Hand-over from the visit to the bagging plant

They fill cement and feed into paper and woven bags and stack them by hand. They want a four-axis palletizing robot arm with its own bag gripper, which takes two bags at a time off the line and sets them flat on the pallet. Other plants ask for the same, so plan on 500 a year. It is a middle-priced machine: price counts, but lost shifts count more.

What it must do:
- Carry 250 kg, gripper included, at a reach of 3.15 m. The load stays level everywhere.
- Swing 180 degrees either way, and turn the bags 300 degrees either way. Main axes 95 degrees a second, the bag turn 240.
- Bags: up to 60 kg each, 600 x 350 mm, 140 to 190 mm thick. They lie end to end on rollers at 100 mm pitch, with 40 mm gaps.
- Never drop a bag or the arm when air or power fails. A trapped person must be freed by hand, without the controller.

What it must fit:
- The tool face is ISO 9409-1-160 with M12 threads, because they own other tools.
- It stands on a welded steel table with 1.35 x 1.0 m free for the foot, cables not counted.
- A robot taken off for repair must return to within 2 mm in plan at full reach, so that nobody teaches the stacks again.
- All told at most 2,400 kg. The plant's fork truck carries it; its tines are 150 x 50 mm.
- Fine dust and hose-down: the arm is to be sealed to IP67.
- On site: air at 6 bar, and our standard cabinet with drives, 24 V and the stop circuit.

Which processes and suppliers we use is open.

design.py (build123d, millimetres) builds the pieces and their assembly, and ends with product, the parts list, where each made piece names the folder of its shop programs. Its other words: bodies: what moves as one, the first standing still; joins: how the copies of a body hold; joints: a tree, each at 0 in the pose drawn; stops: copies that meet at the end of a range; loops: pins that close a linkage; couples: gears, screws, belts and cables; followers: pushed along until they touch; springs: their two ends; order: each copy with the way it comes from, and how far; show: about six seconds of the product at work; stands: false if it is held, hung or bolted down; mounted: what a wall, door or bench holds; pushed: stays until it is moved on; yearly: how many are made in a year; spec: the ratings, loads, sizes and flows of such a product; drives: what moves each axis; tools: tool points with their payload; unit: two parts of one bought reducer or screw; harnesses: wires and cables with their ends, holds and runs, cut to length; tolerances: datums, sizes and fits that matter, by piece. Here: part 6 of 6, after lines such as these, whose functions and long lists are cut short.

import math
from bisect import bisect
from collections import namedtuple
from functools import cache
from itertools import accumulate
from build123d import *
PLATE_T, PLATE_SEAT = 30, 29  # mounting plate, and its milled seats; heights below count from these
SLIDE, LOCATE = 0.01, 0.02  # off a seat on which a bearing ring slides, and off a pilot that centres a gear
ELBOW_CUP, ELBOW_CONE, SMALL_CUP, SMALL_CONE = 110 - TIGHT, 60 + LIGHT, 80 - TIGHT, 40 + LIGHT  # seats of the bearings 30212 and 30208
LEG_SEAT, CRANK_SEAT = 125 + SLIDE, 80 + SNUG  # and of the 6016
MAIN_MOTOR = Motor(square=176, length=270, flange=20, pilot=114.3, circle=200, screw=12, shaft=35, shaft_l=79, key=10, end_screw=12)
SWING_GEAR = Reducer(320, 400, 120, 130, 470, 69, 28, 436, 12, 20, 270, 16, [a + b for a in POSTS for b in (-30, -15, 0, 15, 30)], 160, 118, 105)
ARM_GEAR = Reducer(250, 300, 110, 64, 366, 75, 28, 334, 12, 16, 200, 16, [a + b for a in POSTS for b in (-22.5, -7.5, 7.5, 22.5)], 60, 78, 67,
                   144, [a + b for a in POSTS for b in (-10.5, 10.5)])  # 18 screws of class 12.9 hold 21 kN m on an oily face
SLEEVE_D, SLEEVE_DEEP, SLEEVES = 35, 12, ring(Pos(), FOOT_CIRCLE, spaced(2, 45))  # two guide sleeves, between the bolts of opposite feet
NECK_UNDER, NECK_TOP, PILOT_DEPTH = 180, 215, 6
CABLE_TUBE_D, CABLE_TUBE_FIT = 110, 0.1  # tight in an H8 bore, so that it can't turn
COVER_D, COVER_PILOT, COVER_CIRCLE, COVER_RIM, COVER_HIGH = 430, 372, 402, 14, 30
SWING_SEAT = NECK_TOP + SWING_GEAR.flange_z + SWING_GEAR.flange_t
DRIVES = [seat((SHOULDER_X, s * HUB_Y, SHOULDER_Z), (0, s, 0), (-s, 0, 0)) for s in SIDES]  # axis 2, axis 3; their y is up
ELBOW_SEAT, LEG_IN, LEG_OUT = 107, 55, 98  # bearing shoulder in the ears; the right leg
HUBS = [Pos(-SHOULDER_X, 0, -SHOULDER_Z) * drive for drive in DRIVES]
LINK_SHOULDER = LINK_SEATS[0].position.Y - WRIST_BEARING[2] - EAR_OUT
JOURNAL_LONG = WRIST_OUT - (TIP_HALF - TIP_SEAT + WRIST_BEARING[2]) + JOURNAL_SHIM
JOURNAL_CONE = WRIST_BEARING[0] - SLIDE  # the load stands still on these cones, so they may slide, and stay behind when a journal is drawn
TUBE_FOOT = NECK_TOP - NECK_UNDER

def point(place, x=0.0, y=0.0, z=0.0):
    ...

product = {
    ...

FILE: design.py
    "tolerances": {  # the seats of reducers, motors, cable tube and guide sleeves, and those on which a bearing's cone is set
        "Base": {"features": [{"at": [SWING_GEAR.hub / 2, 0, NECK_TOP + 2], "size": "H8"}, {"at": [CABLE_TUBE_D / 2, 0, NECK_TOP - 10], "size": "H8"},
                              *[{"at": point(p, SLEEVE_D / 2, 0, 6), "size": "H7", "position": 0.08} for p in SLEEVES]]},
        "Cable tube": {"features": [{"at": [(CABLE_TUBE_D + CABLE_TUBE_FIT) / 2, 0, TUBE_FOOT - 10], "size": "js7"}]},
        "Mounting plate": {"features": [{"at": point(p, SLEEVE_D / 2, 0, PLATE_SEAT - 6), "size": "H7", "position": 0.08} for p in SLEEVES]},
        # No boring head spans both cheeks, so their seats are ground in line, in one holding
        "Frame": {"features": [{"at": [SWING_GEAR.body / 2, 0, SWING_SEAT + 10], "size": "H8"},
                               *[{"at": point(drive, d / 2, 0, z), "size": "H7", "position": 0.04} for drive in DRIVES for d, z in ((ARM_GEAR.body, 40), (COVER_PILOT, 130))]]},
        "Crank": {"features": [{"at": point(HUBS[1], ARM_GEAR.hub / 2, 0, 2), "size": "H8"}, {"at": [CRANK_SEAT / 2, LEG_OUT - 10, 0], "size": "js8"}]},
        "Gear cover": {"features": [{"at": [(COVER_PILOT - LOCATE) / 2, 0, -4], "size": "h6"}, {"at": [MAIN_MOTOR.pilot / 2, 0, COVER_HIGH - 5], "size": "H7", "position": 0.04}]},
        **{piece: {"features": [{"at": [d / 2, 0, z], "size": "js5"}]}  # about the size as drawn, which makes k5, and g5 on the journal
           for piece, d, z in (("Elbow shaft", ELBOW_CONE, 24), ("Link trunnion", SMALL_CONE, LINK_SHOULDER + 10), ("Wrist journal", JOURNAL_CONE, -JOURNAL_LONG - 9))}},
    "stands": False,
    "mounted": ["Mounting plate-1"],  # it is welded to the cell's table, which is left out
    "spec": {"grams": 2046000, "ip": 67, "watts": 3000, "mates": [["Tool flange-1", "PCD 160"], ["Base-1", "PCD 800"]]},
}
